Warehouses that move goods on wheeled carts want the carts fetched and delivered without a driver. They need a low driverless vehicle that drives under a parked cart, lifts it clear of the floor and carries it, in either direction along narrow aisles.

The site is fixed. Magnetic tape and 125 kHz tags on dry, indoor concrete mark the routes. Each cart rests on two flat steel rails, 100 mm wide and 656 mm apart between centres. Their underside is 380 mm above the floor, and the cart's legs leave 800 mm between them. Charging posts touch the vehicle's right side with two sprung brushes, 170 and 236 mm above the floor, at 29 V and 30 A.

People share the aisles, so ISO 3691-4 applies. A dead vehicle must be movable by hand.

The maker builds industrial vehicles. It has machining, sheet-metal, welding, painting and assembly shops, and regional suppliers for castings, forgings, mouldings, extrusions, plating, electronics and catalogue parts.

| Target | Limit |
|---|---|
| Volume | 200 a year |
| Payload | 500 kg, its centre within 100 mm of the middle lengthwise and sideways, and up to 700 mm high |
| Lift | cart 30 mm clear, within 10 s |
| Speed, laden | at least 50 m/min; slopes of 2% |
| Overall length | at most 1,500 mm |
| Own mass | at most 260 kg |
| Running time | 8 h on a charge, about 15 cart moves an hour of 50 m each way |
| Battery | changed by one person; pack at most 25 kg |
| Floor | every wheel stays loaded with any one on a 10 mm plate |
| Works cost | €8,000 |

**Design reasoning**

## What the cart fixes

The rails put the lifting points 328 mm off the middle line. Pads 68 mm across leave 16 mm each side on a 100 mm rail, and make the vehicle 724 mm wide between legs 800 mm apart. Pad tops at 355 mm leave 25 mm to drive in. A 60 mm stroke takes them to 415 mm, so the cart rises 35 mm.

I take the vehicle as 230 kg for all loads. The payload weighs 4,905 N, and the posts stand 794 mm apart lengthwise. With the load 100 mm off both ways:

- one end lifts 4,905 × 497/794 = 3,070 N
- its busier jack takes 3,070 × 395/590 = 2,060 N

## Choices at the limits

| Question | Chosen | Rejected, and why |
|---|---|---|
| Lift | a beam on two screw jacks at each end | Central scissor: closed at 10° it needs 4,905/tan 10° = 28 kN of push, and it fills the battery's bay |
| Lift drive | one motor an end | One a corner: two more servo motors and drivers, against the cost aim |
| Grip | rockers that share the load | Sprung drive wheels: 730 N a tyre for braking takes 1,460 of the empty vehicle's 2,260 N off the castors, and doesn't grow with payload |
| Battery | iron phosphate, 18.5 kg | Lead-acid: 1,920 Wh at 35 Wh/kg is 55 kg, over the pack limit, and makes the vehicle 266 kg |
| Cowls | folded and rolled steel | Thermoformed: needs a tool, and a separate frame for the bumper |

## Lifting without a brake

Each 200 W motor drives a cross shaft through a 24:32 belt, and the shaft turns two bought 5 kN jacks (16:1, 4 mm lead). The shaft gets 0.64 × 32/24 × 0.95 = 0.81 N m. At 20% efficiency the jacks ask about 0.2 N m a kilonewton, so an end lifts about 4 kN against 3.1 kN. At 2,560 rpm the beam rises 8 mm/s, and the stroke takes 7.5 s. The jacks lock themselves.

Two 20 mm shafts guide each beam, so side loads stay off the spindles. At full stroke they still fill their lower bushes. Encoders alone keep the two ends level.

## Six wheels on an uneven floor

The front castors sit on a beam that swings about a lengthwise pin. Each rear side is a rocker, with its drive axle 83 mm ahead of the pivot and a castor 230 mm behind it. The body stands on three points, and a drive wheel gets 230/313 = 73% of its rocker's load.

Empty, a tyre carries about 580 N. The worst cases, with a 1 m/s² stop, are:

| Place | Load |
|---|---|
| Drive tyre | 2.8 kN |
| Front castor | 1.8 kN |
| Rear castor | 1.1 kN |
| Any pivot pin | 3.6 kN |

The castors are rated at 300 kg in front and 400 kg behind, the hub gearbox at 7 kN.

A drive wheel on a 10 mm plate turns its rocker at most 2.3° against the body; the stops allow 2.5°. A front castor on the plate turns the beam at most 1.5° of its 1.7°.

## Driving and stopping

A 400 W servo motor and a 40:1 hub gearbox give 1.27 × 40 × 0.9 = 46 N m a wheel. With 2% slope and 2.5% rolling resistance, 730 kg needs 322 N, or 20 N m a wheel. At 75 rpm a 250 mm wheel runs 59 m/min.

Stopping at 1 m/s² takes 365 N a tyre, which is the motor's rated torque. After 0.1 s of delay the stop takes 0.98 × 0.1 + 0.98²/2 = 0.58 m, inside a 1.2 m field. A safety controller chooses that field from the measured wheel speed. Rubber edges guard both ends, and spring brakes hold the vehicle at rest.

## An accurate lift in a welded frame

Bulkheads, platforms and a floor plate form the frame. I allow ±3 mm of welding scatter and machine only where it matters: the seats of jacks, guides and shaft bearings are faced in one setting after each end is welded, and the pivot lugs are reamed in line. Tenons place the ends on the floor plate. Cowls and battery slides stand on 3 mm shim packs, and the posts pass through 28 mm holes hidden under the pads.

| Pieces | Material | Process and what it asks |
|---|---|---|
| Floor, bulkheads, platforms, lugs | S235 | laser-cut, welded; bores finished afterwards |
| Rails, pillars | S235 tube | sawn, drilled; closed tubes need vents |
| Skins, deck, door, cowls | DC01 | laser-cut; cowls folded and rolled, so single curves only |
| Rocker plates, perches | S235, 12 mm | laser-cut, welded, then bored and tapped |
| Castor beam | 6061-T6 | sawn, milled |
| Wheel centres | cast iron | sand-cast with 3° draft, turned; 400 a year repay a pattern |
| Tyres | polyurethane rubber | pressed and cured on the rim; a 2 mm groove keys them |
| Posts, guide shafts, pins | C45 | turned, hard-chromed |
| Battery tray, electrical plate | galvanised DX51D | laser-cut, folded |

Motors, gearboxes, jacks, castors, bushes, slides, sensors and electrics are bought, except for the charging contacts and a controller board of our own.

## Leads that move

Drivers, contactors and fuses sit on one plate on rubber mounts under the deck. Drive-motor leads hang in bows for the rockers' swing. At each end a tray over the cross shaft holds the leads clear of belt and beam. The door's leads rise in a slack bend beside its hinges.

## Building and servicing

1. Weld and machine the two ends, join them on the floor plate, add the skins and paint.
2. Fit guides, jacks, shafts and lift motors, then the beams; level the jacks at their clamp couplings.
3. Bring the rockers in from below and pin them; push gearmotors and wheels in through the arches.
4. Fit the floor sensors, castor beam, battery, electrical plate, door and cowls, then the deck and pads.
5. Plug in the battery last, with the breaker off.

For a battery change the door opens, the plug comes out and the pack runs out 550 mm on slides, where four screws release it. On a dead vehicle, two screws under the tail plate press the rockers' castors down and raise the drive wheels about 10 mm.

A dead vehicle has no power to set its cart down, and that sizes the rear castors. On the jacking screws one carries about 1.8 kN with a centred load, but 1.8 + 4.9 × (100/1,020 + 100/195)/2 = 3.3 kN with the load 100 mm off both ways. Pushed sideways, the castors' 28 mm trail adds 4.2 × 28/390 = 0.3 kN, which makes 3.6 kN. A 250 kg castor would be 1.15 kN short; 400 kg allows 3.9 kN. The 75 × 40 mm wheel sweeps 66 mm round its swivel, 14 mm short of the gusset, and passes 9 mm under the rocker plate.

## Check against the brief

| Target | Verdict |
|---|---|
| Payload, off centre | Lift met: 3.1 of about 4 kN an end. Braking grip to be tested |
| Cart clearance and lift | Met: 25 mm under the rails, 35 mm lift, 7.5 s |
| Speed and slope | Met: 59 m/min; 20 of 46 N m |
| Volume | Met: laser-cut, sawn and turned parts suit 200 a year |
| Length | Met: 1,350 mm over the safety edges |
| Charging posts | Met: contact strips on the right side, centred 170 and 236 mm up |
| Mass | Loads taken at 230 kg; to be weighed |
| 8 h | To be tested: charged to 95%, 1,920 Wh allows 228 W on average |
| Battery change | Met: 18.5 kg, out through the side |
| 10 mm plate | Met as drawn, at 2.3° of 2.5°, but not shown with welding scatter: the 0.2° left is 0.3 mm at a rocker's heel. The stop faces must be machined to suit the reamed pivots |
| ISO 3691-4 | To be tested, above all the infra-red obstacle sensors |
| Moving it dead | Castor load met with an off-centre cart: 3.6 of 3.9 kN on a rear castor. Pushing by hand, with 500 kg set 100 mm off both ways, to be tested |
| Works cost | Not costed; served by tool-free steel cowls, one motor a lift and catalogue drives. Quotes and shop hours must be added up against €8,000 before release |

Weak spots:

- With the load forward and to one side, the lighter tyre carries about 680 N in a stop and needs friction of 0.54. This stays open: if the site's concrete gives less, the braking ramp must be gentler and the stop fields worked out again.
- A load more than about 250 mm off the middle line leans the body on the castor beam's stop.

design.py (build123d, millimetres) builds the pieces and their assembly, and ends with product, the parts list, where each made piece names the folder of its shop programs. Its other words: bodies: what moves as one, the first standing still; joins: how the copies of a body hold; joints: a tree, each at 0 in the pose drawn; stops: copies that meet at the end of a range; couples: gears, screws, belts and cables; rolls: how it runs on the floor; cables: drawn only; order: each copy with the way it comes from, and how far; show: about six seconds of the product at work; along: threaded on before the wire is fixed; carries: the load of its use; yearly: how many are made in a year; spec: the ratings, loads, sizes and flows of such a product; drives: what moves each axis; tools: tool points with their payload. Part 1 of 5:

FILE: design.py
"""Latent lifting warehouse AGV: a welded body on two front castors and two rockers, each with a hub drive and a rear castor; a screw lift at each end."""
import math
from collections import namedtuple

from build123d import *

# x points forward and y to the left. The right rocker is the left one mirrored.
# The tail's lower wall and its fittings are the nose's turned half round, and the left side is plain

# Body
BODY_X, BODY_Y = 400, 345  # half length and half width of the orange body
SKIRT, DECK_Z = 25, 335  # lower edge and top above the floor
SKIN, DECK_T, SEAM = 2, 3, 0.5
INNER_Y, FRAME_TOP = BODY_Y - SKIN, DECK_Z - DECK_T
AXLE_X, AXLE_Z = -197, 125
ARCH_R, ARCH_Z = 133, 130
SKIN_HOLE, SKIN_HOLE_D = (363, 57), 6  # low in the right skin, over the cheek

# Welded frame
PLATE, TUBE, TUBE_WALL, TUBE_R = 6, 40, 3, 4
FLOOR_TOP, RAIL_Z = SKIRT + PLATE, FRAME_TOP - TUBE
BULKHEAD_X = 330  # inner face
FLOOR_X, FRAME_X = BULKHEAD_X + PLATE, 340
RAIL_Y, CROSS_X = INNER_Y - TUBE / 2, FRAME_X - TUBE / 2
WELL_Y, WALL_X, WALL_T = 240, AXLE_X + ARCH_R, 4
PILLAR_X, SHELF_Z, VENT = 246, 215, 6  # the right pillar backs the door's hinges
PLATFORM_Z, PLATFORM_T, PLATFORM_X, PLATFORM_TIP = 128, 8, 575, 265
PLATFORM_TOP = PLATFORM_Z + PLATFORM_T
CHEEK_X, GUSSET_Y = 461, 112
SHIM, SHIM_W, SHIM_L = 3, 18, 24  # the frame holds +-3, so the cowls and the battery's slides stand so far off it, on packs of slotted shims
CHEEK_Y, EAR_X, SKIN_PACKER_H = INNER_Y - SHIM, BODY_X - SKIN, 20  # a cheek's outer face; behind the cowl, the platform's ears and a packer reach the skin
TENON_L, TENON_H, TENON_PLAY, BULKHEAD_TENON_Y = 40, 5, 0.25, 200  # tenons place the bulkheads and the runners in the floor plate
JAMB_W, GUSSET_TOE, WELD_NOTCH = 16, 20, 10
GUSSET_ARCH, GUSSET_ARCH_Z = (420, 560), 70  # keeps the steel away from the floor sensors
BULKHEAD_WINDOW, BULKHEAD_WINDOW_PITCH, BULKHEAD_WINDOW_Z = (160, 100, 20), 440, 215  # windows are width, height and corner radius
WALL_WINDOW, WALL_WINDOW_PITCH, WALL_NOTCH_W = (190, 130, 20), 230, 450
HOUSING_Z, NECK_HOLE = 275, 104  # underside of a wheel housing's roof; the gearbox passes through its wall
GROMMET_D, GROMMET_Y, GROMMET_Z = 32, 95, 198
TAPE_HOLE, TAPE_HOLE_D = (559, -84), 16
DECK_SCREW_XS, DECK_SCREW_YS = (-300, -100, 100, 300), (0,)  # flush, with heads in the deck's colour
DECK_SCREWS = [(x, s * RAIL_Y) for x in DECK_SCREW_XS for s in (1, -1)] + [(s * CROSS_X, y) for y in DECK_SCREW_YS for s in (1, -1)]
CART_WINDOW, CART_SCREWS, CART_PLUG = 16, [(0, -18), (0, 18)], 35

# Floor sensors. They hang under an aluminium arm, their faces 40 and more from the steel
ARM_T, ARM_W, ARM_Z, ARM_TOP, ARM_SLOT, ARM_SCREWS = 3, 150, 65, 120, 12, [(-50, 102), (50, 102)]
TAPE_X, TAPE_SIZE, TAPE_SCREW_PITCH = 515, (25, 180, 40), 120
READER_X, READER_SIZE, READER_SCREW_PITCH = 415, (70, 76, 28), 50
ARM_CLIP = (485, -70)  # keeps the tag reader's lead off the castor beam

# Castors: wheel diameter and width, trail, height, plate, and the pitch of its holes
CASTOR_X, FRONT_CASTOR_Y, REAR_CASTOR_Y = 510, 220, 195
Castor = namedtuple("Castor", "d w trail high plate pitch")
FRONT_CASTOR, REAR_CASTOR = Castor(80, 38, 30, 102, (85, 100), (60, 80)), Castor(75, 40, 28, 100, (64, 95), (44, 74))
CASTOR_PLATE_T, CASTOR_CROWN = 4, 3  # a convex tread swivels lightly under load

# Cowls
NOSE_X, NOSE_R = 623, 165
CORNER_X, CORNER_Y = NOSE_X - NOSE_R, BODY_Y - NOSE_R
BROW_X, SLOPE_ANGLE, BEND_R, WELD_GAP = 424, 27, 2, 0.1
SLOPE = Pos(BROW_X, 0, DECK_Z) * Rot(0, SLOPE_ANGLE, 0)  # x runs down the slope, z stands on it
SIDE_SCREW = (452, 40)
SONAR_Y, SONAR_Z, LAMP_ANGLE, LAMP_Z, SENSOR_THREAD = 141, 165, 47, 218, 24
EYE_Z, EYE_W, EYE_H, EYE_SCREW_Y = 186, 52, 42, 50
GRILLE_Z, GRILLE_PITCH, GRILLE_COUNT, GRILLE_HOLE = 105.5, (12, 11), (14, 6), 4
VOICE_SCREWS = [(a * GRILLE_PITCH[0] * (GRILLE_COUNT[0] - 1) / 2, b * GRILLE_PITCH[1] * (GRILLE_COUNT[1] - 1) / 2) for a in (-1, 1) for b in (-1, 1)]
TAB_X, TAB_Y, TAB_W, TAB_T, TAB_SCREW_X = 545, 124, 30, 4, 558
COWL_HOLE, COWL_WASHER_D, COWL_WASHER_T = 11, 17, 3  # a wide hole under a thick washer, so that a cowl is set flush with the skins before it is screwed tight
CARRIER_W, CARRIER_H, CARRIER_WALL, CARRIER_R, BUMPER_ANGLE = 20, 40, 2, 3, 49
CARRIER_VENT, CARRIER_VENT_Y, CARRIER_VENT_ANGLE = 5, 60, 7  # four in its top: on the straight and in the bends
BUMPER_Z, EDGE_DEPTH, EDGE_H = SKIRT + CARRIER_H / 2, 32, 38
BUMPER_STUD_YS, BUMPER_STUD_L, SOCKET_HOLE, BUMPER_LEAD_Y, BUMPER_LEAD_HOLE = (-150, 0, 150), 11, 18, 96, 12
EDGE_RAIL_T, EDGE_SCREW_ANGLES, EDGE_SCREW_ACCESS = 6, (20, 44), 10  # screws hold the rail's curved ends from behind

# Control plates, measured down the slope and across it
PANEL_FROM, PANEL_TO, PANEL_Y = 10, 195, 236
PANEL_SCREWS = [(s, y) for y in (-221, 221) for s in (30, 168)]
LEDGE_T, LEDGE_W, LEDGE_Y, SILL_SIDE, SILL_FROM = 4, 40, 231, 12, 1.5
HINGE_S, HINGE_YS, HINGE_HOLES = PANEL_TO + SEAM / 2, (-176, 176), [(15, -10), (15, 10)]
LEAF_SIZE, LEAF_T, KNUCKLE_D, KNUCKLE_Z, PANEL_SWING = (21, 36), 1.5, 9, 4.7, 120  # friction hinges with a stop
SCREEN_S, SCREEN_W, SCREEN_H, SCREEN_CUT = 99, 200, 134, (125, 191)
BUTTON_THREAD, BUTTON_HOLE = 30, 30.5  # standard 30.5 mm control holes
LEGEND_SIZE, LEGEND_T, LEGEND_RISE = (60, 40, 2), 1, 10
BUTTON_Y, BUTTON_UPPER, BUTTON_LOWER = 160, 75, 138
START_AT, STOP_AT = (BUTTON_UPPER, BUTTON_Y), (BUTTON_LOWER, BUTTON_Y)
SELECTOR_AT, HALT_AT = (BUTTON_UPPER, -BUTTON_Y), (BUTTON_LOWER, -BUTTON_Y)
GAUGE_AT, AERIAL_AT = (34, 288), (87, -262)

# Battery door and its fittings
DOOR_X0, DOOR_X1, DOOR_Z0, DOOR_Z1, DOOR_GAP = -55, 225, 58, 331, 1
RIB_FROM, RIB_TO, RIB_ZS = 5, 220, (72, 258)
PIVOT_D, PIVOT_RING, PIVOT_ZS, DOOR_SWING = 10, 1, (88, 284), 178
PIVOT_X, PIVOT_Y = DOOR_X1 + DOOR_GAP / 2, -BODY_Y - PIVOT_D / 2
LATCH_AT, LATCH_THREAD, LATCH_PEG, LATCH_PEG_D, PANEL_PLAY = (-18, 250), 16, 44, 6, 0.4
LATCH_GRIP = SKIN + PLATE + 0.5  # door, jamb and play
CHARGE_AT, CHARGE_W, CHARGE_H, CHARGE_T, CHARGE_R = (105, 203), 158, 114, 10, 6
STRIP_W, STRIP_H, STRIP_T, STRIP_R, STRIP_SUNK, STRIP_PITCH, STRIP_PLAY = 142, 28, 6, 11, 5, 66, 0.3
STRIP_HOLES, LIVE_HOLE, SPACER_D, SPACER_HOLE = [(-35, 0), (35, 0)], 26, 8, 8.5
BACKING_SIZE, BACKING_T, BACKING_NUT_HOLE, LUG_T, LUG_L = (164, 100, 6), 5, 12, 1.2, 22  # the terminals stand on an insulating plate inside the door
SPACER_L, TERMINAL_Z = CHARGE_T - STRIP_SUNK + SKIN + BACKING_T, -SKIN - BACKING_T
STRIP_SCREWS = [(x, s * STRIP_PITCH / 2) for s in (1, -1) for x, _ in STRIP_HOLES]
CHARGE_SCREWS, CHARGE_SINK = [(-42, 0), (42, 0)], 3
DOCK_SENSORS = [(CHARGE_AT[0] - 42, 276), (CHARGE_AT[0] + 42, 276), (CHARGE_AT[0], 115)]
LABEL_SIZE, LABEL_T, LABEL_ABOVE, LABEL_BELOW = (57, 22, 2), 1.5, 22, 26
LABELS = [(x, z + (LABEL_ABOVE if z > CHARGE_AT[1] else -LABEL_BELOW)) for x, z in DOCK_SENSORS]

# Wheels. In a drive's own frame x runs along the vehicle, y up from the axle and z outward from the vehicle's middle.
TYRE_D, TYRE_R, RIM_D, WHEEL_W, WHEEL_V = 250, 7, 210, 60, 304
RIM_BORE, DISH_D, WEB_IN, WEB_OUT, SEAT_Z, SEAT_D, DRAFT = 188, 176, 17, 27, 14, 128, 3
RIM_GROOVE, RIM_GROOVE_W = 2, 24  # keys the tyre
WHEEL_PILOT, BOLT_CIRCLE, BOLT_COUNT, BOLT_START = 60, 96, 5, 36

# Rockers and hub drives. A rocker gives 73 % of its load to the drive wheel and the rest to a rear castor,
# so the grip grows with the payload: 580 N a tyre empty, 1,750 N with 500 kg.
ROCKER_X, ROCKER_Z, ROCKER_Y, ROCKER_T, ROCK = -280, 58, 246, 12, 2.5  # pivot, inner face, and the swing each way
ROCKER_R, ROCKER_BOSS, ROCKER_TAIL, ROCKER_KNEE, HEEL_Z, ROCKER_FILLET = 85, 28, -555, (-460, 84), 150, 8
ROCK_SIN, ROCK_COS = math.sin(math.radians(ROCK)), math.cos(math.radians(ROCK))
ROCKER_TOP = ROCKER_Z + (PLATFORM_Z - ROCKER_Z - (ROCKER_X - ROCKER_TAIL) * ROCK_SIN) / ROCK_COS  # the tail stops on the platform
HEEL_X = ROCKER_X - (ROCKER_X + BULKHEAD_X - (HEEL_Z - ROCKER_Z) * ROCK_SIN) / ROCK_COS  # the heel stops on the bulkhead
GEARBOX_V, GEARBOX_SPIGOT, GEARBOX_CIRCLE, GEARBOX_FLANGE_T, MOTOR_V = ROCKER_Y + ROCKER_T, 100, 145, 10, 206
HUB_D, HUB_L, ROCKER_PIN_D, ROCKER_BUSH_D = 36, 82, 20, 23
ROCKER_BUSH_L, ROCKER_BUSH_FLANGE, ROCKER_BUSH_FLANGE_T = 21.5, 30, 1.5  # flanged composite bush 20 x 23
BUSH_CHAMFER = 1.5  # at the mouth of its seat; clears the radius under the flange of an ISO 3547 bush
LUG_PLATE, LUG_GAP, LUG_NOSE, LUG_TOP, LUG_TIP = 8, 2, 22, 255, 10
LUG_YS = (GEARBOX_V - HUB_L - LUG_GAP - LUG_PLATE, GEARBOX_V + LUG_GAP)  # inner faces
KEEPER_T, KEEPER_SIZE, KEEPER_BITE, KEEPER_PLAY, PIN_END = 4, (16, 38, 3), 3, 0.2, 6
KEEPER_OFFSET = ROCKER_PIN_D / 2 - KEEPER_BITE + KEEPER_SIZE[0] / 2
KEEPER_X = ROCKER_X - KEEPER_OFFSET
KEEPER_PITCH, ROCKER_PIN_L = 26, LUG_YS[1] + LUG_PLATE - LUG_YS[0]
ROCKER_NOTCH_Z, HUB_NOTCH = 124, 44
PERCH_L, PERCH_W, PERCH_T = 90, 100, 12  # carries the rear castor
JACKING_X, JACKING_Y, JACKING_L, JACKING_TURNS = 540, 180, 35, 19.2  # run down, the jacking screws press the rear castors down and lift the drive wheels 10 off the floor
SERVO_SIDE, SERVO_PILOT, SERVO_CIRCLE, SERVO_SHAFT, SERVO_FLANGE_T = 60, 50, 70, 14, 7  # standard 60 mm servo flange
DRIVE_MOTOR_L, BRAKE_L, LIFT_MOTOR_L, ENCODER_L, PLUG_RISE = 95, 35, 82, 25, 14
HUB_RATIO = 40

# Castor beam. It carries both front castors and swings on a pin and bushes like a rocker's, so the body stands on three points
# and all six wheels keep their loads until one front castor stands 13 higher than the other.
SWAY_Z, SWAY_Y, SWAY_W, SWAY_H, SWAY_REBATE_Y = 105, 270, 80, 30, 165
SWAY = math.degrees(math.asin((PLATFORM_Z - SWAY_Z) / math.hypot(SWAY_Y, SWAY_H / 2)) - math.atan(SWAY_H / 2 / SWAY_Y))  # its ends stop on the platform
SWAY_LUG_X, SWAY_LUG_ROOT, SWAY_LUG_TIP, SWAY_LUG_Z = SWAY_W / 2 + LUG_GAP, 136, 48, 80  # a lug's inner face from the beam's middle, its widths, its lower edge
GUSSET_NOTCH_W, GUSSET_NOTCH_Z = 90, 83

# Posts and pads
POST_X, POST_Y, POST_D = 397, 328, 20
POST_HOLE = POST_D + 2 * (SHIM + 1)  # takes up the frame's scatter, under the pad
PAD_D, PAD_T, PAD_Z, PAD_R, PAD_SINK = 68, 18, 337, 3, 9

# Lift. A jack's sizes count from its seat, with its spindle on the z axis.
STROKE, BEAM_Z, BEAM_W, BEAM_T, BEAM_Y = 60, 222, 40, 20, 340
POST_L, SPIGOT_D, SPIGOT_L, SOCKET_DEPTH = PAD_Z - BEAM_Z - BEAM_T, 14, 4, 4.5
FIT = 0.04  # taken off a shaft that slides in
SEAT_DEPTH = 1  # the seats of jacks, guides and bearings are faced in one setting after welding
LIFT_Z = PLATFORM_TOP - SEAT_DEPTH
JACK_Y, JACK_SIZE, JACK_OFFSET, JACK_SEAT, JACK_PITCH, JACK_HOLE = 295, (80, 72, 62), 9, (90, 80, 10.5), (60, 52), 32  # cubic 5 kN screw jack
CENTRES, WORM_Z, WORM_SHAFT, WORM_END, JACK_RATIO = 25, 31, 11, 60, 16
SPINDLE_D, SPINDLE_LEAD, JACK_TUBE, JACK_STOP_T = 18, 4, 30, 6  # trapezoidal thread Tr18 x 4
HEAD_D, HEAD_T, HEAD_PITCH, HEAD_WASHER_T = 40, 10, 26, 1.6
GUIDE_Y, GUIDE_L, GUIDE_SEAT, BUSH_D, BUSH_L = 160, 152, 59, 23, 20
GUIDE_FLANGE, GUIDE_FLANGE_T, GUIDE_BARREL, GUIDE_PILOT, GUIDE_PILOT_L, GUIDE_CIRCLE = 58, 8, 34, 28, 5, 46
COUPLING_D, COUPLING_HUB, COUPLING_GAP = 30, 11, 13  # jaw coupling, size 14
SHAFT_D, SHAFT_X, SHAFT_Z, SHAFT_Y = 12, POST_X + CENTRES, LIFT_Z + WORM_Z, JACK_Y - WORM_END - COUPLING_GAP
PILLOW_Y, PILLOW_RISE, PILLOW_FOOT, PILLOW_PITCH = 92, 19, (71, 16, 6), 56  # pillow block KP001
PACKER_SIZE, PACKER_T, PACKER_SEAT = (74, 20, 9), WORM_Z - PILLOW_RISE, (78, 24, 10.5)
KEY_W, KEY_L, KEY_SUNK, KEY_Y = 4, 20, 2.5, 61  # parallel key DIN 6885 A 4 x 4 x 20
BELT_PITCH, BELT_W, BELT_TEETH, BELT_ANGLE, PULLEY_Y, PULLEY_HUB, PULLEY_L = 5, 15, 60, 10, 51, 8, 28  # HTD 5M
SHAFT_TEETH, MOTOR_TEETH = 32, 24
BELT_FREE = BELT_PITCH * (BELT_TEETH - (SHAFT_TEETH + MOTOR_TEETH) / 2)
BELT_SPAN = (BELT_FREE + math.sqrt(BELT_FREE ** 2 - 2 * (BELT_PITCH * (SHAFT_TEETH - MOTOR_TEETH) / math.pi) ** 2)) / 4
LIFT_MOTOR_X, LIFT_MOTOR_Z = SHAFT_X + BELT_SPAN * math.cos(math.radians(BELT_ANGLE)), SHAFT_Z + BELT_SPAN * math.sin(math.radians(BELT_ANGLE))
LIFT_MOTOR_Y, MOUNT_T, MOUNT_R, MOUNT_W, MOUNT_FOOT = 45, 5, 5, 112, 84
MOUNT_HEAD, MOUNT_SLOT, SWITCH_HEAD, SWITCH_SLOT = 35, 12, 13, 6
MOUNT_SCREWS = [(a * 41, y) for a in (-1, 1) for y in (-46, -72)]
SWITCH_X, SWITCH_Y, SWITCH_T, SWITCH_R, SWITCH_W, SWITCH_FOOT, SWITCH_THREAD = 446, -122, 4, 4, 30, 42, 12
SWITCH_ZS, SWITCH_SCREW_XS = (BEAM_Z + 1, BEAM_Z + BEAM_T + STROKE - 1), (20, 34)  # the beam's edges trip the switches 1 before the stops

# Lead tray. It roofs the cross shaft, and two P-clips hold each lead on it, clear of the belt and the lift beam.
LEAD_FOOT_X, LEAD_WEB_X, LEAD_TIP_X, LEAD_Y, LEAD_Z = 343, 362, 440, 120, 189
LEAD_NOTCH, LEAD_SCREW_X, LEAD_SCREW_Y, LEAD_CLIP_XS = (92, 38, 4), 350, 60, (374, 430)  # the shaft's pulley stands in the notch
Lane = namedtuple("Lane", "d y side")  # a lead's diameter and place, and the side of its clips' screws
TRUNK_LANES, MOTOR_LANE, ENCODER_LANE, AERIAL_LANE = [Lane(8, s * GROMMET_Y, s) for s in (1, -1)], Lane(8, 6, 1), Lane(5, -5, -1), Lane(5, 10 - GROMMET_Y, 1)
P_CLIP_W, P_CLIP_T, P_CLIP_BEND, P_CLIP_LEGS, P_CLIP_SCREW, P_CLIP_END = 10, 1.2, 1, 2.6, 8, 13  # screw and legs' end count from the lead's side

# Battery
BATTERY_X, BATTERY_Y, BATTERY_SIZE = 88, -65, (210, 400, 148)
HANDLE_D, HANDLE_W, HANDLE_OUT, HANDLE_Z = 12, 124, 36, 128
SLIDE_L, SLIDE_H, SLIDE_T, SLIDE_STEEL, SLIDE_Y, SLIDE_Z = 550, 45, 12.7, 1.2, -285, 88  # full-extension slide 45 x 550; its front end and middle line
SLIDE_FIXED_HOLES, SLIDE_DRAWER_HOLES = (37, 261, 485), (67, 291, 515)  # back from the front end
TRAY_W, TRAY_L, TRAY_Z, TRAY_SIDE, TRAY_WINDOW, TRAY_WINDOW_PITCH = 224, 530, 62, 42, (150, 160, 15), 190
SLIDE_X = TRAY_W / 2 + SLIDE_T  # shimmed until each slide has 12.7 to 13.5 beside the tray
RUNNER_X, RUNNER_H, RUNNER_WINDOW, RUNNER_WINDOW_PITCH, RUNNER_TENON_PITCH = SLIDE_X + SHIM, 76, (130, 30, 10), 224, 450
BATTERY_SCREWS = [(a * 40, b * 210) for a in (-1, 1) for b in (-1, 1)]

# Electrics
BUFFER_D, BUFFER_H, BUFFER_Y = 20, 20, 170
REAR_SHELF_X = -267
BUFFERS = [(x, s * BUFFER_Y) for x in (REAR_SHELF_X, PILLAR_X) for s in (1, -1)]
BASE_X, BASE_Y, BASE_LIP = 285, 195, 15
BASE_TOP = SHELF_Z + BUFFER_H + SKIN
FOOT_T, STUD_H = 3, 55  # every unit has two feet of this thickness; the power studs stand in one plane
DRIVERS, DRIVER_SIZE, DRIVER_FEET = [(-190, 110), (-190, -110), (190, 0), (-190, 0)], (130, 76, 36), 142
POWER_Y = -140
FUSE_AT, FUSE_FEET, BREAKER_AT, BREAKER_FEET = (185, POWER_Y), 44, (85, POWER_Y), 60
CONTACTORS, CONTACTOR_FEET = [(5, POWER_Y), (-60, POWER_Y), (170, -75)], 56
CONTROL_FUSE_AT, CONTROL_FUSE_FEET = (70, 0), 36
DISTRIBUTOR_AT, DISTRIBUTOR_FEET = (-25, -40), 132
RADIO_AT, RADIO_FEET = (175, 115), 72
DUCT_Y, DUCT_SIZE, DUCT_WALL, DUCT_SCREWS = 55, (440, 30, 78), 2, [(x, 0) for x in (-200, 0, 200)]  # slotted wiring duct 30 x 80
DUCT_PITCH, DUCT_SLOT, DUCT_SLOT_Z, DUCT_BEAD = 20, 12, 12, 0.6
DIN_AT, DIN_Z, DIN_FEET, DIN_L = (83, 250), 170, 250, 260  # top-hat rail EN 60715, 35 x 7.5, on a step beside the plate and below it
STEP_FLANGE, STEP_Y, STEP_SCREWS = 170, 285, [(x, 0) for x in (-100, 0, 100)]
STEP_SCREW_Y = 183
DIN_WIDTHS, DIN_HEIGHTS, DIN_LONG, END_CLAMP_W = (45, 45, 22.5, 110), (99, 118.5, 118.5, 72), 99, 8  # converter, safety controller, speed monitor and terminals abut
DIN_YS = [sum(DIN_WIDTHS[:k]) + w / 2 - sum(DIN_WIDTHS) / 2 for k, w in enumerate(DIN_WIDTHS)]
BOARD_AT, BOARD_SIZE, BOARD_T, BOARD_RISE, BOARD_HOLE_D = (-15, 128), (160, 100), 1.6, 8, 3.2
BOARD_HOLES, STANDOFF_D = [(a * 75, b * 45) for a in (-1, 1) for b in (-1, 1)], 4.2  # for clinch standoffs M3
BOARD_PLUGS = {"supply": (52, -40), "coils": (15, -40), "bus": (-45, -40), "inputs": (-5, 40), "radio": (52, 40)}
BOX_X, BOX_Y, BOX_FEET, BOX_TOP, BOX_TRUNK = 510, 205, 152, 40, (0, -60)
BOX_PORTS = [(x, y) for x in (-10, 10) for y in (-36, -12, 12, 36)]

# Metric fasteners. The screws of the drives, the rockers, the castors and the lifts go in with medium threadlocker.
PITCH = {3: 0.5, 4: 0.7, 5: 0.8, 6: 1, 8: 1.25, 10: 1.5}
CLEAR = {3: 3.4, 4: 4.5, 5: 5.5, 6: 6.6, 8: 9, 10: 11}
COARSE = {4: 5, 6: 8}  # clearance holes that take up the scatter of a weldment
HEAD_BORE = {5: 10, 8: 18}
CLINCH = {3: 4.2, 4: 5.4, 5: 6.4}  # holes for self-clinching nuts
RIVET_HOLE, RIVET_SINK, RIVET_L = {4: 6, 6: 9}, {4: 7, 6: 10}, {4: 10.5, 6: 14.5}  # blind rivet nuts with a small countersunk head
CORE = {3: 2.5, 4: 3.3, 5: 4.2, 6: 5, 8: 6.8, 10: 8.5}
TAP_DEPTH = {4: 9, 5: 12, 6: 14, 8: 18}  # of blind holes; the drill goes three pitches further
SINK_D = 9  # countersink for ISO 10642 M4
BREAK = 0.5  # lead-in chamfer


def ring_of(circle, count, start):
    return [(circle / 2 * math.cos(a := math.radians(start + 360 * k / count)), circle / 2 * math.sin(a)) for k in range(count)]


def shifted(points, by):
    return [(x + by[0], y + by[1]) for x, y in points]


def pair(centre, apart, along="x"):
    return shifted([(s * apart / 2, 0) if along == "x" else (0, s * apart / 2) for s in (-1, 1)], centre)


def grid(pitch, centre=(0, 0)):
    return shifted([(a * pitch[0] / 2, b * pitch[1] / 2) for a in (-1, 1) for b in (-1, 1)], centre)


WHEEL_BOLTS = ring_of(BOLT_CIRCLE, BOLT_COUNT, BOLT_START)
GEARBOX_SCREWS = ring_of(GEARBOX_CIRCLE, 6, 30)
SERVO_SCREWS = ring_of(SERVO_CIRCLE, 4, 45)
GUIDE_SCREWS = ring_of(GUIDE_CIRCLE, 3, 60)
JACK_SCREWS, HEAD_SCREWS, PILLOW_SCREWS = grid(JACK_PITCH, (JACK_OFFSET, 0)), pair((0, 0), HEAD_PITCH, "y"), pair((0, 0), PILLOW_PITCH)
BEAM_POSTS, BEAM_GUIDES = (pair((0, 0), 2 * y) for y in (POST_Y, GUIDE_Y))
BEAM_JACKS = [p for s in (-1, 1) for p in pair((s * JACK_Y, 0), HEAD_PITCH)]
PLATFORM_JACKS, PLATFORM_GUIDES, PLATFORM_PILLOWS = pair((POST_X, 0), -2 * JACK_Y, "y"), pair((POST_X, 0), -2 * GUIDE_Y, "y"), pair((SHAFT_X, 0), -2 * PILLOW_Y, "y")
KEEPER_SCREWS = pair((KEEPER_X, ROCKER_Z), KEEPER_PITCH, "y")
PERCH_SCREWS = grid(REAR_CASTOR.pitch, (0, REAR_CASTOR_Y - ROCKER_Y + PERCH_W / 2))
TAPE_SCREWS, READER_SCREWS = pair((0, 0), TAPE_SCREW_PITCH, "y"), pair((0, 0), READER_SCREW_PITCH, "y")
LEDGE_HOLES = [(s, y - LEDGE_Y) for s, y in PANEL_SCREWS if y > 0]
COWL_HINGE_SCREWS, PLATE_HINGE_SCREWS = ([(HINGE_S + s * u, y + v) for y in HINGE_YS for u, v in HINGE_HOLES] for s in (1, -1))
SWAY_SCREWS = [p for s in (1, -1) for p in grid(FRONT_CASTOR.pitch[::-1], (s * FRONT_CASTOR_Y, 0))]
SWAY_KEEPER_SCREWS = pair((0, SWAY_Z - KEEPER_OFFSET), KEEPER_PITCH)
LEAD_SCREWS = pair((LEAD_SCREW_X, 0), 2 * LEAD_SCREW_Y, "y")
LEAD_NUTS = [(x, lane.y + lane.side * (lane.d / 2 + P_CLIP_SCREW)) for lane in (*TRUNK_LANES, MOTOR_LANE, ENCODER_LANE, AERIAL_LANE) for x in LEAD_CLIP_XS]
ARM_NUT = (ARM_CLIP[0], ARM_CLIP[1] + ENCODER_LANE.d / 2 + P_CLIP_SCREW)
FIXTURE_HOLES = pair((480, 0), 520, "y")  # with the holes for the jacking screws, they hold a platform on the mill
PLATFORM_TAPS = {
    8: pair((JACKING_X, 0), 2 * JACKING_Y, "y") + FIXTURE_HOLES,
    6: shifted(MOUNT_SCREWS, (LIFT_MOTOR_X, LIFT_MOTOR_Y)) + pair((TAB_SCREW_X, 0), 2 * TAB_Y, "y"),
    5: [(SWITCH_X + x, SWITCH_Y) for x in SWITCH_SCREW_XS] + LEAD_SCREWS,
    4: [p for s in (1, -1) for p in pair((BOX_X, s * BOX_Y), BOX_FEET, "y")],
}
SEAT_TAPS = {5: [p for at in PLATFORM_GUIDES for p in shifted(GUIDE_SCREWS, at)], 6: [p for at in PLATFORM_PILLOWS for p in shifted(PILLOW_SCREWS, at)]}
PLATFORM_JACK_HOLES = [p for at in PLATFORM_JACKS for p in shifted(JACK_SCREWS, at)]
RUNNER_HOLES = [(SLIDE_Y + y, SLIDE_Z) for y in SLIDE_FIXED_HOLES]
RUNNER_TENON_YS = [SLIDE_Y + (SLIDE_L + s * RUNNER_TENON_PITCH) / 2 for s in (-1, 1)]
UNIT_SCREWS = [
    *(p for at in DRIVERS for p in pair(at, DRIVER_FEET)), *(p for at in CONTACTORS for p in pair(at, CONTACTOR_FEET, "y")),
    *pair(FUSE_AT, FUSE_FEET, "y"), *pair(BREAKER_AT, BREAKER_FEET, "y"), *pair(DISTRIBUTOR_AT, DISTRIBUTOR_FEET, "y"), *pair(RADIO_AT, RADIO_FEET, "y"),
    *pair(CONTROL_FUSE_AT, CONTROL_FUSE_FEET, "y"),
]
DIN_SCREWS, PLATE_STEP_SCREWS, PLATE_DUCT_SCREWS = pair(DIN_AT, DIN_FEET), shifted(STEP_SCREWS, (DIN_AT[0], STEP_SCREW_Y)), shifted(DUCT_SCREWS, (0, DUCT_Y))
PLATE_NUTS = UNIT_SCREWS + PLATE_DUCT_SCREWS


# ---------------------------------------------------------------- features

def facing(x, y, z, axis, x_dir=None):
    """A place whose z points along the axis."""
    return Plane((x, y, z), x_dir or ((0, 1, 0) if axis[0] else (1, 0, 0)), axis).location


def on(points, z=0):
    return [Pos(x, y, z) for x, y in points]


def under(points, z=0):
    return [Pos(x, y, z) * Rot(180, 0, 0) for x, y in points]


def barrel(d, z0, z1, mode=Mode.ADD):
    with Locations((0, 0, (z0 + z1) / 2)):
        Cylinder(d / 2, abs(z1 - z0), mode=mode)


def bore(d, z0, z1):
    barrel(d, z0, z1, Mode.SUBTRACT)


def brick(w, h, z0, z1, at=(0, 0), mode=Mode.ADD):
    with Locations((*at, (z0 + z1) / 2)):
        Box(w, h, abs(z1 - z0), mode=mode)


def holes(d, points):
    with Locations(*points):
        Circle(d / 2, mode=Mode.SUBTRACT)


def window(w, h, r, *points):
    with Locations(*points):
        RectangleRounded(w, h, r, mode=Mode.SUBTRACT)


def drilled(d, depth, places):
    with Locations(*places):
        bore(d, 0, -depth)


def tapped(d, places):
    """Blind threaded holes."""
    drilled(d, TAP_DEPTH[d], places)
    drilled(CORE[d], TAP_DEPTH[d] + 3 * PITCH[d], places)


def rivet_seats(d, points):
    """Holes for rivet nuts in the top wall of a tube."""
    with Locations(*points):
        CounterSinkHole(RIVET_HOLE[d] / 2, RIVET_SINK[d] / 2, TUBE_WALL, 90)


def rims(part, *wanted):
    """The round edges about z that have these (diameter, height)."""
    return [e for e in part.edges().filter_by(GeomType.CIRCLE) for d, z in wanted if abs(e.radius - d / 2) < 0.01 and (e.arc_center - Vector(0, 0, z)).length < 0.01]


def folded(points, t, r):
    """The section of a sheet folded at right angles, from the corners of its middle line."""
    with BuildSketch() as section:
        with BuildLine():
            FilletPolyline(*points, radius=r + t / 2)
        trace(line_width=t)
    return section.sketch


def box_tube(length):
    """Square tube along x, its top at z = 0."""
    with BuildPart() as tube:
        with BuildSketch(Plane.YZ):
            with Locations((0, -TUBE / 2)):
                RectangleRounded(TUBE, TUBE, TUBE_R)
                RectangleRounded(TUBE - 2 * TUBE_WALL, TUBE - 2 * TUBE_WALL, TUBE_R - TUBE_WALL, mode=Mode.SUBTRACT)
        extrude(amount=length / 2, both=True)
    return tube.part


# ---------------------------------------------------------------- frame and skins

def make_floor_plate():
    with BuildPart() as plate:
        with BuildSketch():
            Rectangle(2 * FLOOR_X, 2 * INNER_Y)
            for s in (1, -1):  # the rockers come in from below
                window(2 * (WALL_X + FLOOR_X), 2 * (BODY_X - WELL_Y), 3, (-FLOOR_X, s * BODY_X))
                window(HUB_NOTCH, 2 * (WELL_Y - LUG_YS[0] - LUG_PLATE), 3, (ROCKER_X, s * WELL_Y))
            with GridLocations(2 * FLOOR_X, 2 * BULKHEAD_TENON_Y, 2, 2):
                Rectangle(2 * PLATE, TENON_L + TENON_PLAY, mode=Mode.SUBTRACT)
            with Locations(*[p for y in RUNNER_TENON_YS for p in pair((BATTERY_X, y), 2 * RUNNER_X + WALL_T)]):
                Rectangle(WALL_T + TENON_PLAY, TENON_L + TENON_PLAY, mode=Mode.SUBTRACT)
        extrude(amount=PLATE)
    return plate.part


def bulkhead_outline():
    with BuildSketch() as outline:
        with Locations((0, (FLOOR_TOP + RAIL_Z) / 2)):
            Rectangle(2 * INNER_Y, RAIL_Z - FLOOR_TOP)
        with Locations(*pair((0, FLOOR_TOP), 2 * BULKHEAD_TENON_Y)):
            Rectangle(TENON_L, 2 * TENON_H)
        holes(GROMMET_D, [(s * GROMMET_Y, GROMMET_Z) for s in (-1, 0, 1)])
        holes(6, ARM_SCREWS)
    return outline.sketch


def make_front_bulkhead():
    with BuildPart() as plate:
        with BuildSketch():
            add(bulkhead_outline())
            window(*BULKHEAD_WINDOW, *pair((0, BULKHEAD_WINDOW_Z), BULKHEAD_WINDOW_PITCH))
        extrude(amount=PLATE)
    return plate.part


def make_rear_bulkhead():
    with BuildPart() as plate:
        with BuildSketch():
            add(bulkhead_outline())
            window(LUG_YS[1] - WELL_Y, 2 * ROCKER_NOTCH_Z, 3, *pair((0, 0), LUG_YS[1] + WELL_Y))  # the rockers pass through
        extrude(amount=PLATE)
    return plate.part


def make_rocker_lug():  # it runs up the bulkhead as a rib
    nose = ROCKER_X + LUG_NOSE
    with BuildPart() as lug:
        with BuildSketch():
            Polygon((-BULKHEAD_X, FLOOR_TOP), (nose, FLOOR_TOP), (nose, ROCKER_Z + LUG_NOSE), (AXLE_X - ROCKER_R, AXLE_Z), (LUG_TIP - BULKHEAD_X, LUG_TOP), (-BULKHEAD_X, LUG_TOP), align=None)
            holes(2 * ROCKER_R + 2, [(AXLE_X, AXLE_Z)])  # room for the gearbox's flange
            holes(ROCKER_PIN_D, [(ROCKER_X, ROCKER_Z)])
            holes(5, KEEPER_SCREWS)
        extrude(amount=LUG_PLATE)
    return lug.part


def make_left_wheel_housing():
    wall, roof = WELL_Y - SKIN / 2, HOUSING_Z + SKIN / 2
    with BuildPart() as housing:
        extrude(Plane.YZ.offset(-BULKHEAD_X) * folded([(wall, FLOOR_TOP), (wall, roof), (INNER_Y, roof)], SKIN, BEND_R), WALL_X + BULKHEAD_X, dir=(1, 0, 0))
        with BuildSketch(Plane.XZ.offset(-WELL_Y)):
            with Locations((AXLE_X, AXLE_Z)):
                Circle(NECK_HOLE / 2)
            with Locations((ROCKER_X, 0)):
                SlotCenterToCenter(2 * ROCKER_Z, HUB_NOTCH, rotation=90)
        extrude(amount=SKIN, mode=Mode.SUBTRACT)
    return housing.part


def make_right_wheel_housing():
    with BuildPart() as housing:
        add(make_left_wheel_housing())
        mirror(about=Plane.XZ, mode=Mode.REPLACE)
    return housing.part


def make_wheel_wall():
    with BuildPart() as plate:
        with BuildSketch():
            with Locations((0, (FLOOR_TOP + RAIL_Z) / 2)):
                Rectangle(2 * INNER_Y, RAIL_Z - FLOOR_TOP)
            window(WALL_NOTCH_W, 2 * (RAIL_Z - SHELF_Z), 15, (0, RAIL_Z))  # the electrical plate passes over
            window(*WALL_WINDOW, *pair((0, AXLE_Z), WALL_WINDOW_PITCH))
        extrude(amount=WALL_T)
    return plate.part


def platform_outline():
    side = CHEEK_Y - PLATE / 2
    with BuildSketch() as outline:
        Polygon((FLOOR_X, -side), (CHEEK_X, -side), (PLATFORM_X, -PLATFORM_TIP), (PLATFORM_X, PLATFORM_TIP), (CHEEK_X, side), (FLOOR_X, side), align=None)
        with Locations((FLOOR_X, 0)):
            Rectangle(EAR_X - FLOOR_X, 2 * INNER_Y, align=(Align.MIN, Align.CENTER))
        holes(JACK_HOLE, PLATFORM_JACKS)
        holes(GUIDE_PILOT, PLATFORM_GUIDES)
        holes(TAPE_HOLE_D, [TAPE_HOLE])
        holes(CLEAR[8], PLATFORM_JACK_HOLES)
        for d, points in [*PLATFORM_TAPS.items(), *SEAT_TAPS.items()]:
            holes(d, points)
    return outline.sketch


def make_platform():
    with BuildPart() as plate:
        extrude(platform_outline(), PLATFORM_T)
        with BuildSketch(Plane.XY.offset(PLATFORM_T)):
            with Locations(*shifted(PLATFORM_JACKS, (JACK_OFFSET, 0))):
                RectangleRounded(*JACK_SEAT)
            with Locations(*PLATFORM_GUIDES):
                Circle(GUIDE_SEAT / 2)
            with Locations(*PLATFORM_PILLOWS):
                RectangleRounded(*PACKER_SEAT)
        extrude(amount=-SEAT_DEPTH, mode=Mode.SUBTRACT)
    return plate.part


def make_cheek():
    with BuildPart() as plate:
        with BuildSketch():
            with Locations((FLOOR_X, SKIRT)):
                Rectangle(CHEEK_X - FLOOR_X, PLATFORM_Z - SKIRT, align=Align.MIN)
            holes(6, [SIDE_SCREW])
        extrude(amount=PLATE)
    return plate.part


def make_skin_packer():
    with BuildPart() as bar:
        brick(EAR_X - FRAME_X, SHIM, 0, SKIN_PACKER_H)
    return bar.part


def make_gusset():  # its nose backs the bumper; at the front, the castor beam passes through its notch
    nose = NOSE_X - SKIN - SHIM
    with BuildPart() as plate:
        with BuildSketch():
            Polygon((FLOOR_X, FLOOR_TOP), (FLOOR_X + GUSSET_TOE, FLOOR_TOP), *[(x, GUSSET_ARCH_Z) for x in GUSSET_ARCH], (nose - GUSSET_TOE, FLOOR_TOP), (nose, FLOOR_TOP),
                    (nose, SKIRT + CARRIER_H), (PLATFORM_X, PLATFORM_Z), (FLOOR_X + WELD_NOTCH, PLATFORM_Z), (FLOOR_X, PLATFORM_Z - WELD_NOTCH), align=None)
            window(GUSSET_NOTCH_W, 2 * (PLATFORM_Z - GUSSET_NOTCH_Z), 5, (CASTOR_X, PLATFORM_Z))
        extrude(amount=PLATE)
    return plate.part


def make_beam_lug():
    root, tip = SWAY_LUG_ROOT / 2, SWAY_LUG_TIP / 2
    with BuildPart() as lug:
        with BuildSketch() as outline:
            Polygon((-root, PLATFORM_Z), (-tip, SWAY_LUG_Z), (tip, SWAY_LUG_Z), (root, PLATFORM_Z), align=None)
            fillet(outline.vertices().group_by(Axis.Y)[0], ROCKER_FILLET)
            holes(ROCKER_PIN_D, [(0, SWAY_Z)])
            holes(5, SWAY_KEEPER_SCREWS)
        extrude(amount=LUG_PLATE)
    return lug.part


def make_top_rail():
    with BuildPart() as rail:
        add(box_tube(2 * FRAME_X))
        rivet_seats(4, [(x, 0) for x in DECK_SCREW_XS])
    return rail.part


def make_cross_rail():
    with BuildPart() as rail:
        add(box_tube(2 * RAIL_Y - TUBE))
        rivet_seats(4, [(y, 0) for y in DECK_SCREW_YS])
    return rail.part


def shelf_tube(length):
    with BuildPart() as rail:
        add(box_tube(length))
        rivet_seats(6, pair((0, 0), 2 * BUFFER_Y))
    return rail.part


def make_front_shelf_tube():
    return shelf_tube(2 * RAIL_Y - TUBE)


def make_rear_shelf_tube():
    return shelf_tube(2 * (WELL_Y - SKIN))


def make_pillar():
    with BuildPart() as rail:
        add(box_tube(RAIL_Z - FLOOR_TOP))
        drilled(VENT, TUBE_WALL, [Pos()])
    return rail.part


def make_runner():  # stands on edge and carries a slide of the battery
    with BuildPart() as runner:
        with BuildSketch():
            with Locations((SLIDE_Y, FLOOR_TOP)):
                Rectangle(SLIDE_L, RUNNER_H, align=Align.MIN)
            with Locations(*[(y, FLOOR_TOP) for y in RUNNER_TENON_YS]):
                Rectangle(TENON_L, 2 * TENON_H)
            window(*RUNNER_WINDOW, *pair((RUNNER_HOLES[1][0], FLOOR_TOP + RUNNER_H / 3), RUNNER_WINDOW_PITCH))
            holes(4, RUNNER_HOLES)
        extrude(amount=WALL_T)
    return runner.part


def make_door_jamb():
    with BuildPart() as bar:
        brick(JAMB_W, PLATE, 0, RAIL_Z - FLOOR_TOP)
    return bar.part


def make_left_skin():
    with BuildPart() as skin:
        with BuildSketch():
            with Locations((0, (SKIRT + FRAME_TOP) / 2)):
                Rectangle(2 * BODY_X, FRAME_TOP - SKIRT)
            with Locations((AXLE_X, 0)):
                SlotCenterToCenter(2 * ARCH_Z, 2 * ARCH_R, rotation=90, mode=Mode.SUBTRACT)
        extrude(amount=SKIN)
    return skin.part


def make_right_skin():
    with BuildPart() as skin:
        add(make_left_skin())
        with BuildSketch():
            with Locations(((DOOR_X0 + DOOR_X1) / 2, DOOR_Z0 - DOOR_GAP)):  # the door's opening runs up to the deck
                RectangleRounded(DOOR_X1 - DOOR_X0 + 2 * DOOR_GAP, DECK_Z, 3, align=(Align.CENTER, Align.MIN))
            with Locations(SKIN_HOLE):
                Circle(SKIN_HOLE_D / 2)
        extrude(amount=SKIN, mode=Mode.SUBTRACT)
    return skin.part


def make_deck():
    with BuildPart() as deck:
        with BuildSketch():
            Rectangle(2 * BODY_X, 2 * BODY_Y)
            with GridLocations(2 * (POST_X + POST_HOLE / 2), 2 * POST_Y, 2, 2):
                SlotCenterToCenter(POST_HOLE, POST_HOLE, mode=Mode.SUBTRACT)
            holes(CART_WINDOW + 0.5, [(0, 0)])
        extrude(amount=-DECK_T)
        with Locations(*DECK_SCREWS, *CART_SCREWS):
            CounterSinkHole(CLEAR[4] / 2, SINK_D / 2, counter_sink_angle=90)
    return deck.part


# ---------------------------------------------------------------- door

def make_door():
    with BuildPart() as door:
        with BuildSketch():
            with Locations(((DOOR_X0 + DOOR_X1) / 2, (DOOR_Z0 + DOOR_Z1) / 2)):
                RectangleRounded(DOOR_X1 - DOOR_X0, DOOR_Z1 - DOOR_Z0, 2)
            holes(LATCH_THREAD + PANEL_PLAY, [LATCH_AT])
            holes(LATCH_PEG_D + PANEL_PLAY, shifted([(0, -LATCH_PEG)], LATCH_AT))
            holes(SWITCH_THREAD + PANEL_PLAY, DOCK_SENSORS)
            holes(LIVE_HOLE, shifted(STRIP_SCREWS, CHARGE_AT))  # keeps the live screws clear of the steel
            holes(CLINCH[5], shifted(CHARGE_SCREWS, CHARGE_AT))
        extrude(amount=-SKIN)
    return door.part


def make_door_rib():
    with BuildPart() as bar:
        brick(RIB_TO - RIB_FROM, PLATE, -JAMB_W, 0)
    return bar.part


def make_charge_block():
    with BuildPart() as block:
        with BuildSketch():
            RectangleRounded(CHARGE_W, CHARGE_H, CHARGE_R)
            holes(SPACER_HOLE, STRIP_SCREWS)
            holes(CLEAR[5], CHARGE_SCREWS)
        extrude(amount=CHARGE_T)
        with BuildSketch(Plane.XY.offset(CHARGE_T)):
            with GridLocations(0, STRIP_PITCH, 1, 2):
                RectangleRounded(STRIP_W + 2 * STRIP_PLAY, STRIP_H + 2 * STRIP_PLAY, STRIP_R + STRIP_PLAY)
        extrude(amount=-STRIP_SUNK, mode=Mode.SUBTRACT)
        drilled(HEAD_BORE[5], CHARGE_SINK, on(CHARGE_SCREWS, CHARGE_T))  # the heads lie below the charger's brushes
    return block.part


def make_backing_plate():
    with BuildPart() as plate:
        with BuildSketch():
            RectangleRounded(*BACKING_SIZE)
            holes(SPACER_HOLE, STRIP_SCREWS)
            holes(BACKING_NUT_HOLE, CHARGE_SCREWS)
        extrude(amount=BACKING_T)
    return plate.part


def make_charge_strip():
    with BuildPart() as strip:
        with BuildSketch():
            RectangleRounded(STRIP_W, STRIP_H, STRIP_R)
            holes(5, STRIP_HOLES)
        extrude(amount=STRIP_T)
    return strip.part


def make_label_plate():
    with BuildPart() as plate:
        with BuildSketch():
            RectangleRounded(*LABEL_SIZE)
        extrude(amount=LABEL_T)
    return plate.part


# ---------------------------------------------------------------- cowls

def wall_height(x, turn):
    """Top of the cowl's wall at x on its outside, where it faces so many degrees away from straight ahead."""
    slope = math.radians(SLOPE_ANGLE)
    lean = SKIN * math.sin(slope) * math.tan(slope) * math.cos(math.radians(turn)) ** 2
    return DECK_Z - (x - BROW_X) * math.tan(slope) - SKIN / math.cos(slope) + lean - WELD_GAP


def corner_place(side, turn, z, r=NOSE_R):
    """On the cowl's round corner, with z pointing outward and y up."""
    return Pos(CORNER_X, side * CORNER_Y, z) * Rot(0, 0, side * turn) * facing(r, 0, 0, (1, 0, 0))


def make_cowl_wall():
    knee = BROW_X - SKIN * math.tan(math.radians(SLOPE_ANGLE / 2))
    with BuildPart() as trim:  # the sloping edge of the rolled corner stays square to the sheet
        for turn in range(-10, 101, 10):
            with BuildSketch(Plane(Pos(CORNER_X, CORNER_Y) * Rot(0, 0, turn) * Rot(90, 0, 0))):
                with Locations((NOSE_R - 5, wall_height(CORNER_X + NOSE_R * math.cos(math.radians(turn)), turn))):
                    Rectangle(8, 120, align=Align.MIN)
        loft()
    with BuildPart() as corner:
        with BuildSketch(Plane.XZ.offset(-CORNER_Y)):
            with Locations((NOSE_X - SKIN, SKIRT)):
                Rectangle(SKIN, DECK_Z - SKIRT, align=Align.MIN)
        revolve(axis=Axis((CORNER_X, CORNER_Y, 0), (0, 0, 1)), revolution_arc=90)
        add(trim.part, mode=Mode.SUBTRACT)
        drilled(SENSOR_THREAD + 0.5, 10, [corner_place(1, LAMP_ANGLE, LAMP_Z, NOSE_R + 2)])
        drilled(EDGE_SCREW_ACCESS, 10, [corner_place(1, turn, BUMPER_Z, NOSE_R + 2) for turn in EDGE_SCREW_ANGLES])
    with BuildPart() as wall:
        add(corner.part)
        with BuildSketch(Plane.XZ.offset(-BODY_Y)):
            top = DECK_Z - SKIN - WELD_GAP
            Polygon((BODY_X + SEAM, SKIRT), (CORNER_X, SKIRT), (CORNER_X, wall_height(CORNER_X, 90)), (knee, top), (BODY_X + SEAM, top), align=None)
            holes(COWL_HOLE, [SIDE_SCREW])
        extrude(amount=SKIN)
        mirror(about=Plane.XZ)
        with BuildSketch(Plane.YZ.offset(NOSE_X)):
            with Locations((0, SKIRT)):
                Rectangle(2 * CORNER_Y, wall_height(NOSE_X, 0) - SKIRT, align=(Align.CENTER, Align.MIN))
            holes(SENSOR_THREAD + 0.5, pair((0, SONAR_Z), 2 * SONAR_Y))
            window(EYE_W, EYE_H, 3, (0, EYE_Z))
            holes(CLEAR[4], pair((0, EYE_Z), 2 * EYE_SCREW_Y))
            holes(SOCKET_HOLE, [(y, BUMPER_Z) for y in BUMPER_STUD_YS])
            holes(BUMPER_LEAD_HOLE, [(BUMPER_LEAD_Y, BUMPER_Z)])
            with Locations((0, GRILLE_Z)), GridLocations(*GRILLE_PITCH, *GRILLE_COUNT):
                Circle(GRILLE_HOLE / 2, mode=Mode.SUBTRACT)
        extrude(amount=-SKIN)
    return wall.part

def cowl_top(hole_d, hole_at):
    slope = math.radians(SLOPE_ANGLE)
    corner, reach = (CORNER_X - BROW_X) / math.cos(slope), NOSE_R / math.cos(slope)
    start = (BEND_R + SKIN) * math.tan(slope / 2)
    with BuildPart() as top:
        with BuildSketch(Plane(SLOPE)):
            with BuildLine():
                left = EllipticalCenterArc((corner, CORNER_Y), reach, NOSE_R, start_angle=0, arc_size=90)
                mirror(left, about=Plane.XZ)
                Line((corner + reach, -CORNER_Y), (corner + reach, CORNER_Y))
                Polyline((corner, BODY_Y), (start, BODY_Y), (start, -BODY_Y), (corner, -BODY_Y))
            make_face()
            window(PANEL_TO - PANEL_FROM + 2 * SEAM, 2 * (PANEL_Y + SEAM), 3.5, ((PANEL_FROM + PANEL_TO) / 2, 0))
            holes(CLINCH[3], COWL_HINGE_SCREWS)
            holes(hole_d, [hole_at])
        extrude(amount=-SKIN)
        with BuildSketch(Plane.YZ.offset(BROW_X - start)):  # the fold
            with Locations((0, DECK_Z - SKIN / 2)):
                Rectangle(2 * BODY_Y, SKIN)
        revolve(axis=Axis((BROW_X - start, 0, DECK_Z - SKIN - BEND_R), (0, 1, 0)), revolution_arc=SLOPE_ANGLE)
        with BuildSketch(Plane.XY.offset(DECK_Z)):
            with Locations((BODY_X + SEAM, 0)):
                Rectangle(BROW_X - start - BODY_X - SEAM, 2 * BODY_Y, align=(Align.MIN, Align.CENTER))
            holes(POST_HOLE, pair((POST_X, 0), 2 * POST_Y, "y"))
        extrude(amount=-SKIN)
    return top.part


def make_nose_top():
    return cowl_top(BUTTON_HOLE, GAUGE_AT)


def make_tail_top():
    return cowl_top(SWITCH_THREAD + PANEL_PLAY, AERIAL_AT)


def make_panel_ledge():
    with BuildPart() as ledge:
        with BuildSketch():
            with Locations(((PANEL_FROM + PANEL_TO) / 2, 0)):
                RectangleRounded(PANEL_TO - PANEL_FROM - 12, LEDGE_W, 3)
            holes(4, LEDGE_HOLES)
        extrude(amount=LEDGE_T / 2, both=True)
    return ledge.part


def make_panel_sill():  # carries the brow from wall to wall
    with BuildPart() as bar:
        brick(SILL_SIDE, 2 * (INNER_Y - WELD_GAP), -SILL_SIDE, 0)
    return bar.part


def make_cowl_tab():
    with BuildPart() as tab:
        with BuildSketch() as outline:
            with Locations((TAB_X, 0)):
                Rectangle(NOSE_X - SKIN - TAB_X, TAB_W, align=(Align.MIN, Align.CENTER))
            fillet(outline.vertices().group_by(Axis.X)[0], 5)
            holes(COWL_HOLE, [(TAB_SCREW_X, 0)])
        extrude(amount=TAB_T)
    return tab.part


def round_the_nose(section):
    """A bar along the front wall and round both corners. The section's x counts outward from the wall, its y up from the floor."""
    with BuildPart() as bar:
        extrude(Plane.XZ.offset(-CORNER_Y) * Pos(NOSE_X, 0) * section, 2 * CORNER_Y, dir=(0, -1, 0))
        for s in (1, -1):
            revolve(Plane.XZ.offset(-s * CORNER_Y) * Pos(NOSE_X, 0) * section, Axis((CORNER_X, s * CORNER_Y, 0), (0, 0, s)), BUMPER_ANGLE)
    return bar.part


CARRIER_VENTS = [*on(pair((NOSE_X + CARRIER_W / 2, 0), 2 * CARRIER_VENT_Y, "y"), SKIRT + CARRIER_H),
                 *[Pos(corner_place(s, CARRIER_VENT_ANGLE, SKIRT + CARRIER_H, NOSE_R + CARRIER_W / 2).position) for s in (1, -1)]]


def edge_screws(out):
    """On the screws of a safety edge's curved ends, so far outside the cowl's wall, with z pointing inward."""
    return [corner_place(s, turn, BUMPER_Z, NOSE_R + out) * Rot(180, 0, 0) for s in (1, -1) for turn in EDGE_SCREW_ANGLES]


def make_bumper_carrier():
    with BuildSketch() as section:
        with Locations((CARRIER_W / 2, BUMPER_Z)):
            RectangleRounded(CARRIER_W, CARRIER_H, CARRIER_R)
            RectangleRounded(CARRIER_W - 2 * CARRIER_WALL, CARRIER_H - 2 * CARRIER_WALL, CARRIER_R - CARRIER_WALL, mode=Mode.SUBTRACT)
    with BuildPart() as carrier:
        add(round_the_nose(section.sketch))
        drilled(CLEAR[6], CARRIER_W, [facing(NOSE_X + CARRIER_W, y, BUMPER_Z, (1, 0, 0)) for y in BUMPER_STUD_YS])
        drilled(SOCKET_HOLE, CARRIER_WALL, [facing(NOSE_X, y, BUMPER_Z, (-1, 0, 0)) for y in BUMPER_STUD_YS])  # the nuts bear on the outer wall
        drilled(BUMPER_LEAD_HOLE, CARRIER_W, [facing(NOSE_X + CARRIER_W, BUMPER_LEAD_Y, BUMPER_Z, (1, 0, 0))])
        drilled(CARRIER_VENT, 2 * CARRIER_WALL, CARRIER_VENTS)
        drilled(CLEAR[4], CARRIER_W + 2, edge_screws(-1))
        drilled(EDGE_SCREW_ACCESS, CARRIER_W / 2, edge_screws(-1))
    return carrier.part


def make_carrier_cap():
    with BuildPart() as cap:
        with BuildSketch():
            RectangleRounded(CARRIER_W, CARRIER_H, CARRIER_R)
        extrude(amount=SKIN)
    return cap.part


def make_tail_plate():
    with BuildPart() as plate:
        with BuildSketch():
            with Locations(((PANEL_FROM + PANEL_TO) / 2, 0)):
                RectangleRounded(PANEL_TO - PANEL_FROM, 2 * PANEL_Y, 3)
            holes(COARSE[4], PANEL_SCREWS)
            holes(CLINCH[3], PLATE_HINGE_SCREWS)
            holes(BUTTON_HOLE, [START_AT, STOP_AT])
        extrude(amount=-SKIN)
    return plate.part


def make_control_plate():
    with BuildPart() as plate:
        add(make_tail_plate())
        with BuildSketch():
            with Locations((SCREEN_S, 0)):
                RectangleRounded(*SCREEN_CUT, 1)
            with Locations(SELECTOR_AT, HALT_AT):
                Circle(BUTTON_HOLE / 2)
        extrude(amount=-SKIN, mode=Mode.SUBTRACT)
    return plate.part


def make_legend_plate():
    with BuildPart() as plate:
        with BuildSketch():
            with Locations((-LEGEND_RISE, 0)):
                RectangleRounded(*LEGEND_SIZE)
            holes(BUTTON_HOLE, [(0, 0)])
        extrude(amount=LEGEND_T)
    return plate.part


# ---------------------------------------------------------------- wheels and rockers

def rim_key():
    with BuildPart() as key:
        barrel(RIM_D, -RIM_GROOVE_W / 2, RIM_GROOVE_W / 2)
        bore(RIM_D - 2 * RIM_GROOVE, -RIM_GROOVE_W / 2, RIM_GROOVE_W / 2)
    return key.part


def make_wheel_centre():
    half, root = WHEEL_W / 2, RIM_BORE / 2 - (WHEEL_W / 2 + WEB_IN) * math.tan(math.radians(DRAFT))
    with BuildPart() as centre:
        with BuildSketch(Plane.XZ) as section:
            Polygon((WHEEL_PILOT / 2, SEAT_Z), (SEAT_D / 2, SEAT_Z), (SEAT_D / 2 + WEB_IN - SEAT_Z, WEB_IN), (root, WEB_IN), (RIM_BORE / 2, -half), (RIM_D / 2, -half), (RIM_D / 2, half),
                    (RIM_BORE / 2, half), (DISH_D / 2, WEB_OUT), (WHEEL_PILOT / 2, WEB_OUT), align=None)
            fillet(section.vertices().sort_by_distance((root, WEB_IN))[0], 6)
        revolve(axis=Axis.Z)
        add(rim_key(), mode=Mode.SUBTRACT)
        chamfer(rims(centre, (WHEEL_PILOT, SEAT_Z), (WHEEL_PILOT, WEB_OUT)), BREAK)
        drilled(CLEAR[10], WEB_OUT - SEAT_Z, on(WHEEL_BOLTS, WEB_OUT))
    return centre.part


def make_tyre():
    with BuildPart() as tyre:
        Cylinder(TYRE_D / 2, WHEEL_W)
        fillet(tyre.edges().filter_by(GeomType.CIRCLE), TYRE_R)
        Hole(RIM_D / 2)
        add(rim_key())
    return tyre.part


def rocker_outline():  # x and y are the vehicle's x and z
    axle = (AXLE_X, AXLE_Z)
    with BuildSketch() as outline:
        Polygon((ROCKER_TAIL, ROCKER_TOP), (ROCKER_TAIL, ROCKER_KNEE[1]), ROCKER_KNEE, (ROCKER_X, ROCKER_Z - ROCKER_BOSS), (AXLE_X, AXLE_Z - ROCKER_R),
                (AXLE_X, HEEL_Z), (HEEL_X, HEEL_Z), (HEEL_X, ROCKER_TOP), align=None)
        with Locations(axle):
            Circle(ROCKER_R)
        fillet(outline.vertices().sort_by_distance((HEEL_X, ROCKER_TOP))[0], ROCKER_FILLET / 2)
        holes(GEARBOX_SPIGOT, [axle])
        holes(8, shifted(GEARBOX_SCREWS, axle))
        holes(HUB_D + 0.2, [(ROCKER_X, ROCKER_Z)])
    return outline.sketch


def make_rocker_plate():
    with BuildPart() as plate:
        extrude(rocker_outline(), ROCKER_T)
        chamfer([e for e in plate.edges().filter_by(GeomType.CIRCLE) if abs(e.radius - GEARBOX_SPIGOT / 2) < 0.01], BREAK)
    return plate.part


def make_rocker_hub():
    with BuildPart() as hub:
        barrel(HUB_D, -HUB_L, 0)
        bore(ROCKER_BUSH_D, -HUB_L, 0)
        chamfer(rims(hub, (HUB_D, 0), (HUB_D, -HUB_L)), BREAK)
        chamfer(rims(hub, (ROCKER_BUSH_D, 0), (ROCKER_BUSH_D, -HUB_L)), BUSH_CHAMFER)
    return hub.part


def make_castor_perch():  # +y lies against the rocker plate
    with BuildPart() as perch:
        with BuildSketch() as outline:
            Rectangle(PERCH_L, PERCH_W)
            fillet(outline.vertices().group_by(Axis.Y)[0], ROCKER_FILLET)
            holes(8, PERCH_SCREWS)
        extrude(amount=PERCH_T)
    return perch.part


def make_rocker_pin():  # the origin lies in the inner lug's inner face; the keeper's slot opens toward +y
    d, end = ROCKER_PIN_D - FIT, -KEEPER_T - PIN_END
    with BuildPart() as pin:
        barrel(d, end, ROCKER_PIN_L)
        chamfer(pin.edges().filter_by(GeomType.CIRCLE), 2 * BREAK)
        brick(d, 2 * KEEPER_BITE + KEEPER_PLAY, -KEEPER_T - KEEPER_PLAY, KEEPER_PLAY, (0, ROCKER_PIN_D / 2), Mode.SUBTRACT)
    return pin.part


def make_pin_keeper():
    with BuildPart() as keeper:
        with BuildSketch():
            RectangleRounded(*KEEPER_SIZE)
            holes(CLEAR[5], pair((0, 0), KEEPER_PITCH, "y"))
        extrude(amount=KEEPER_T)
    return keeper.part
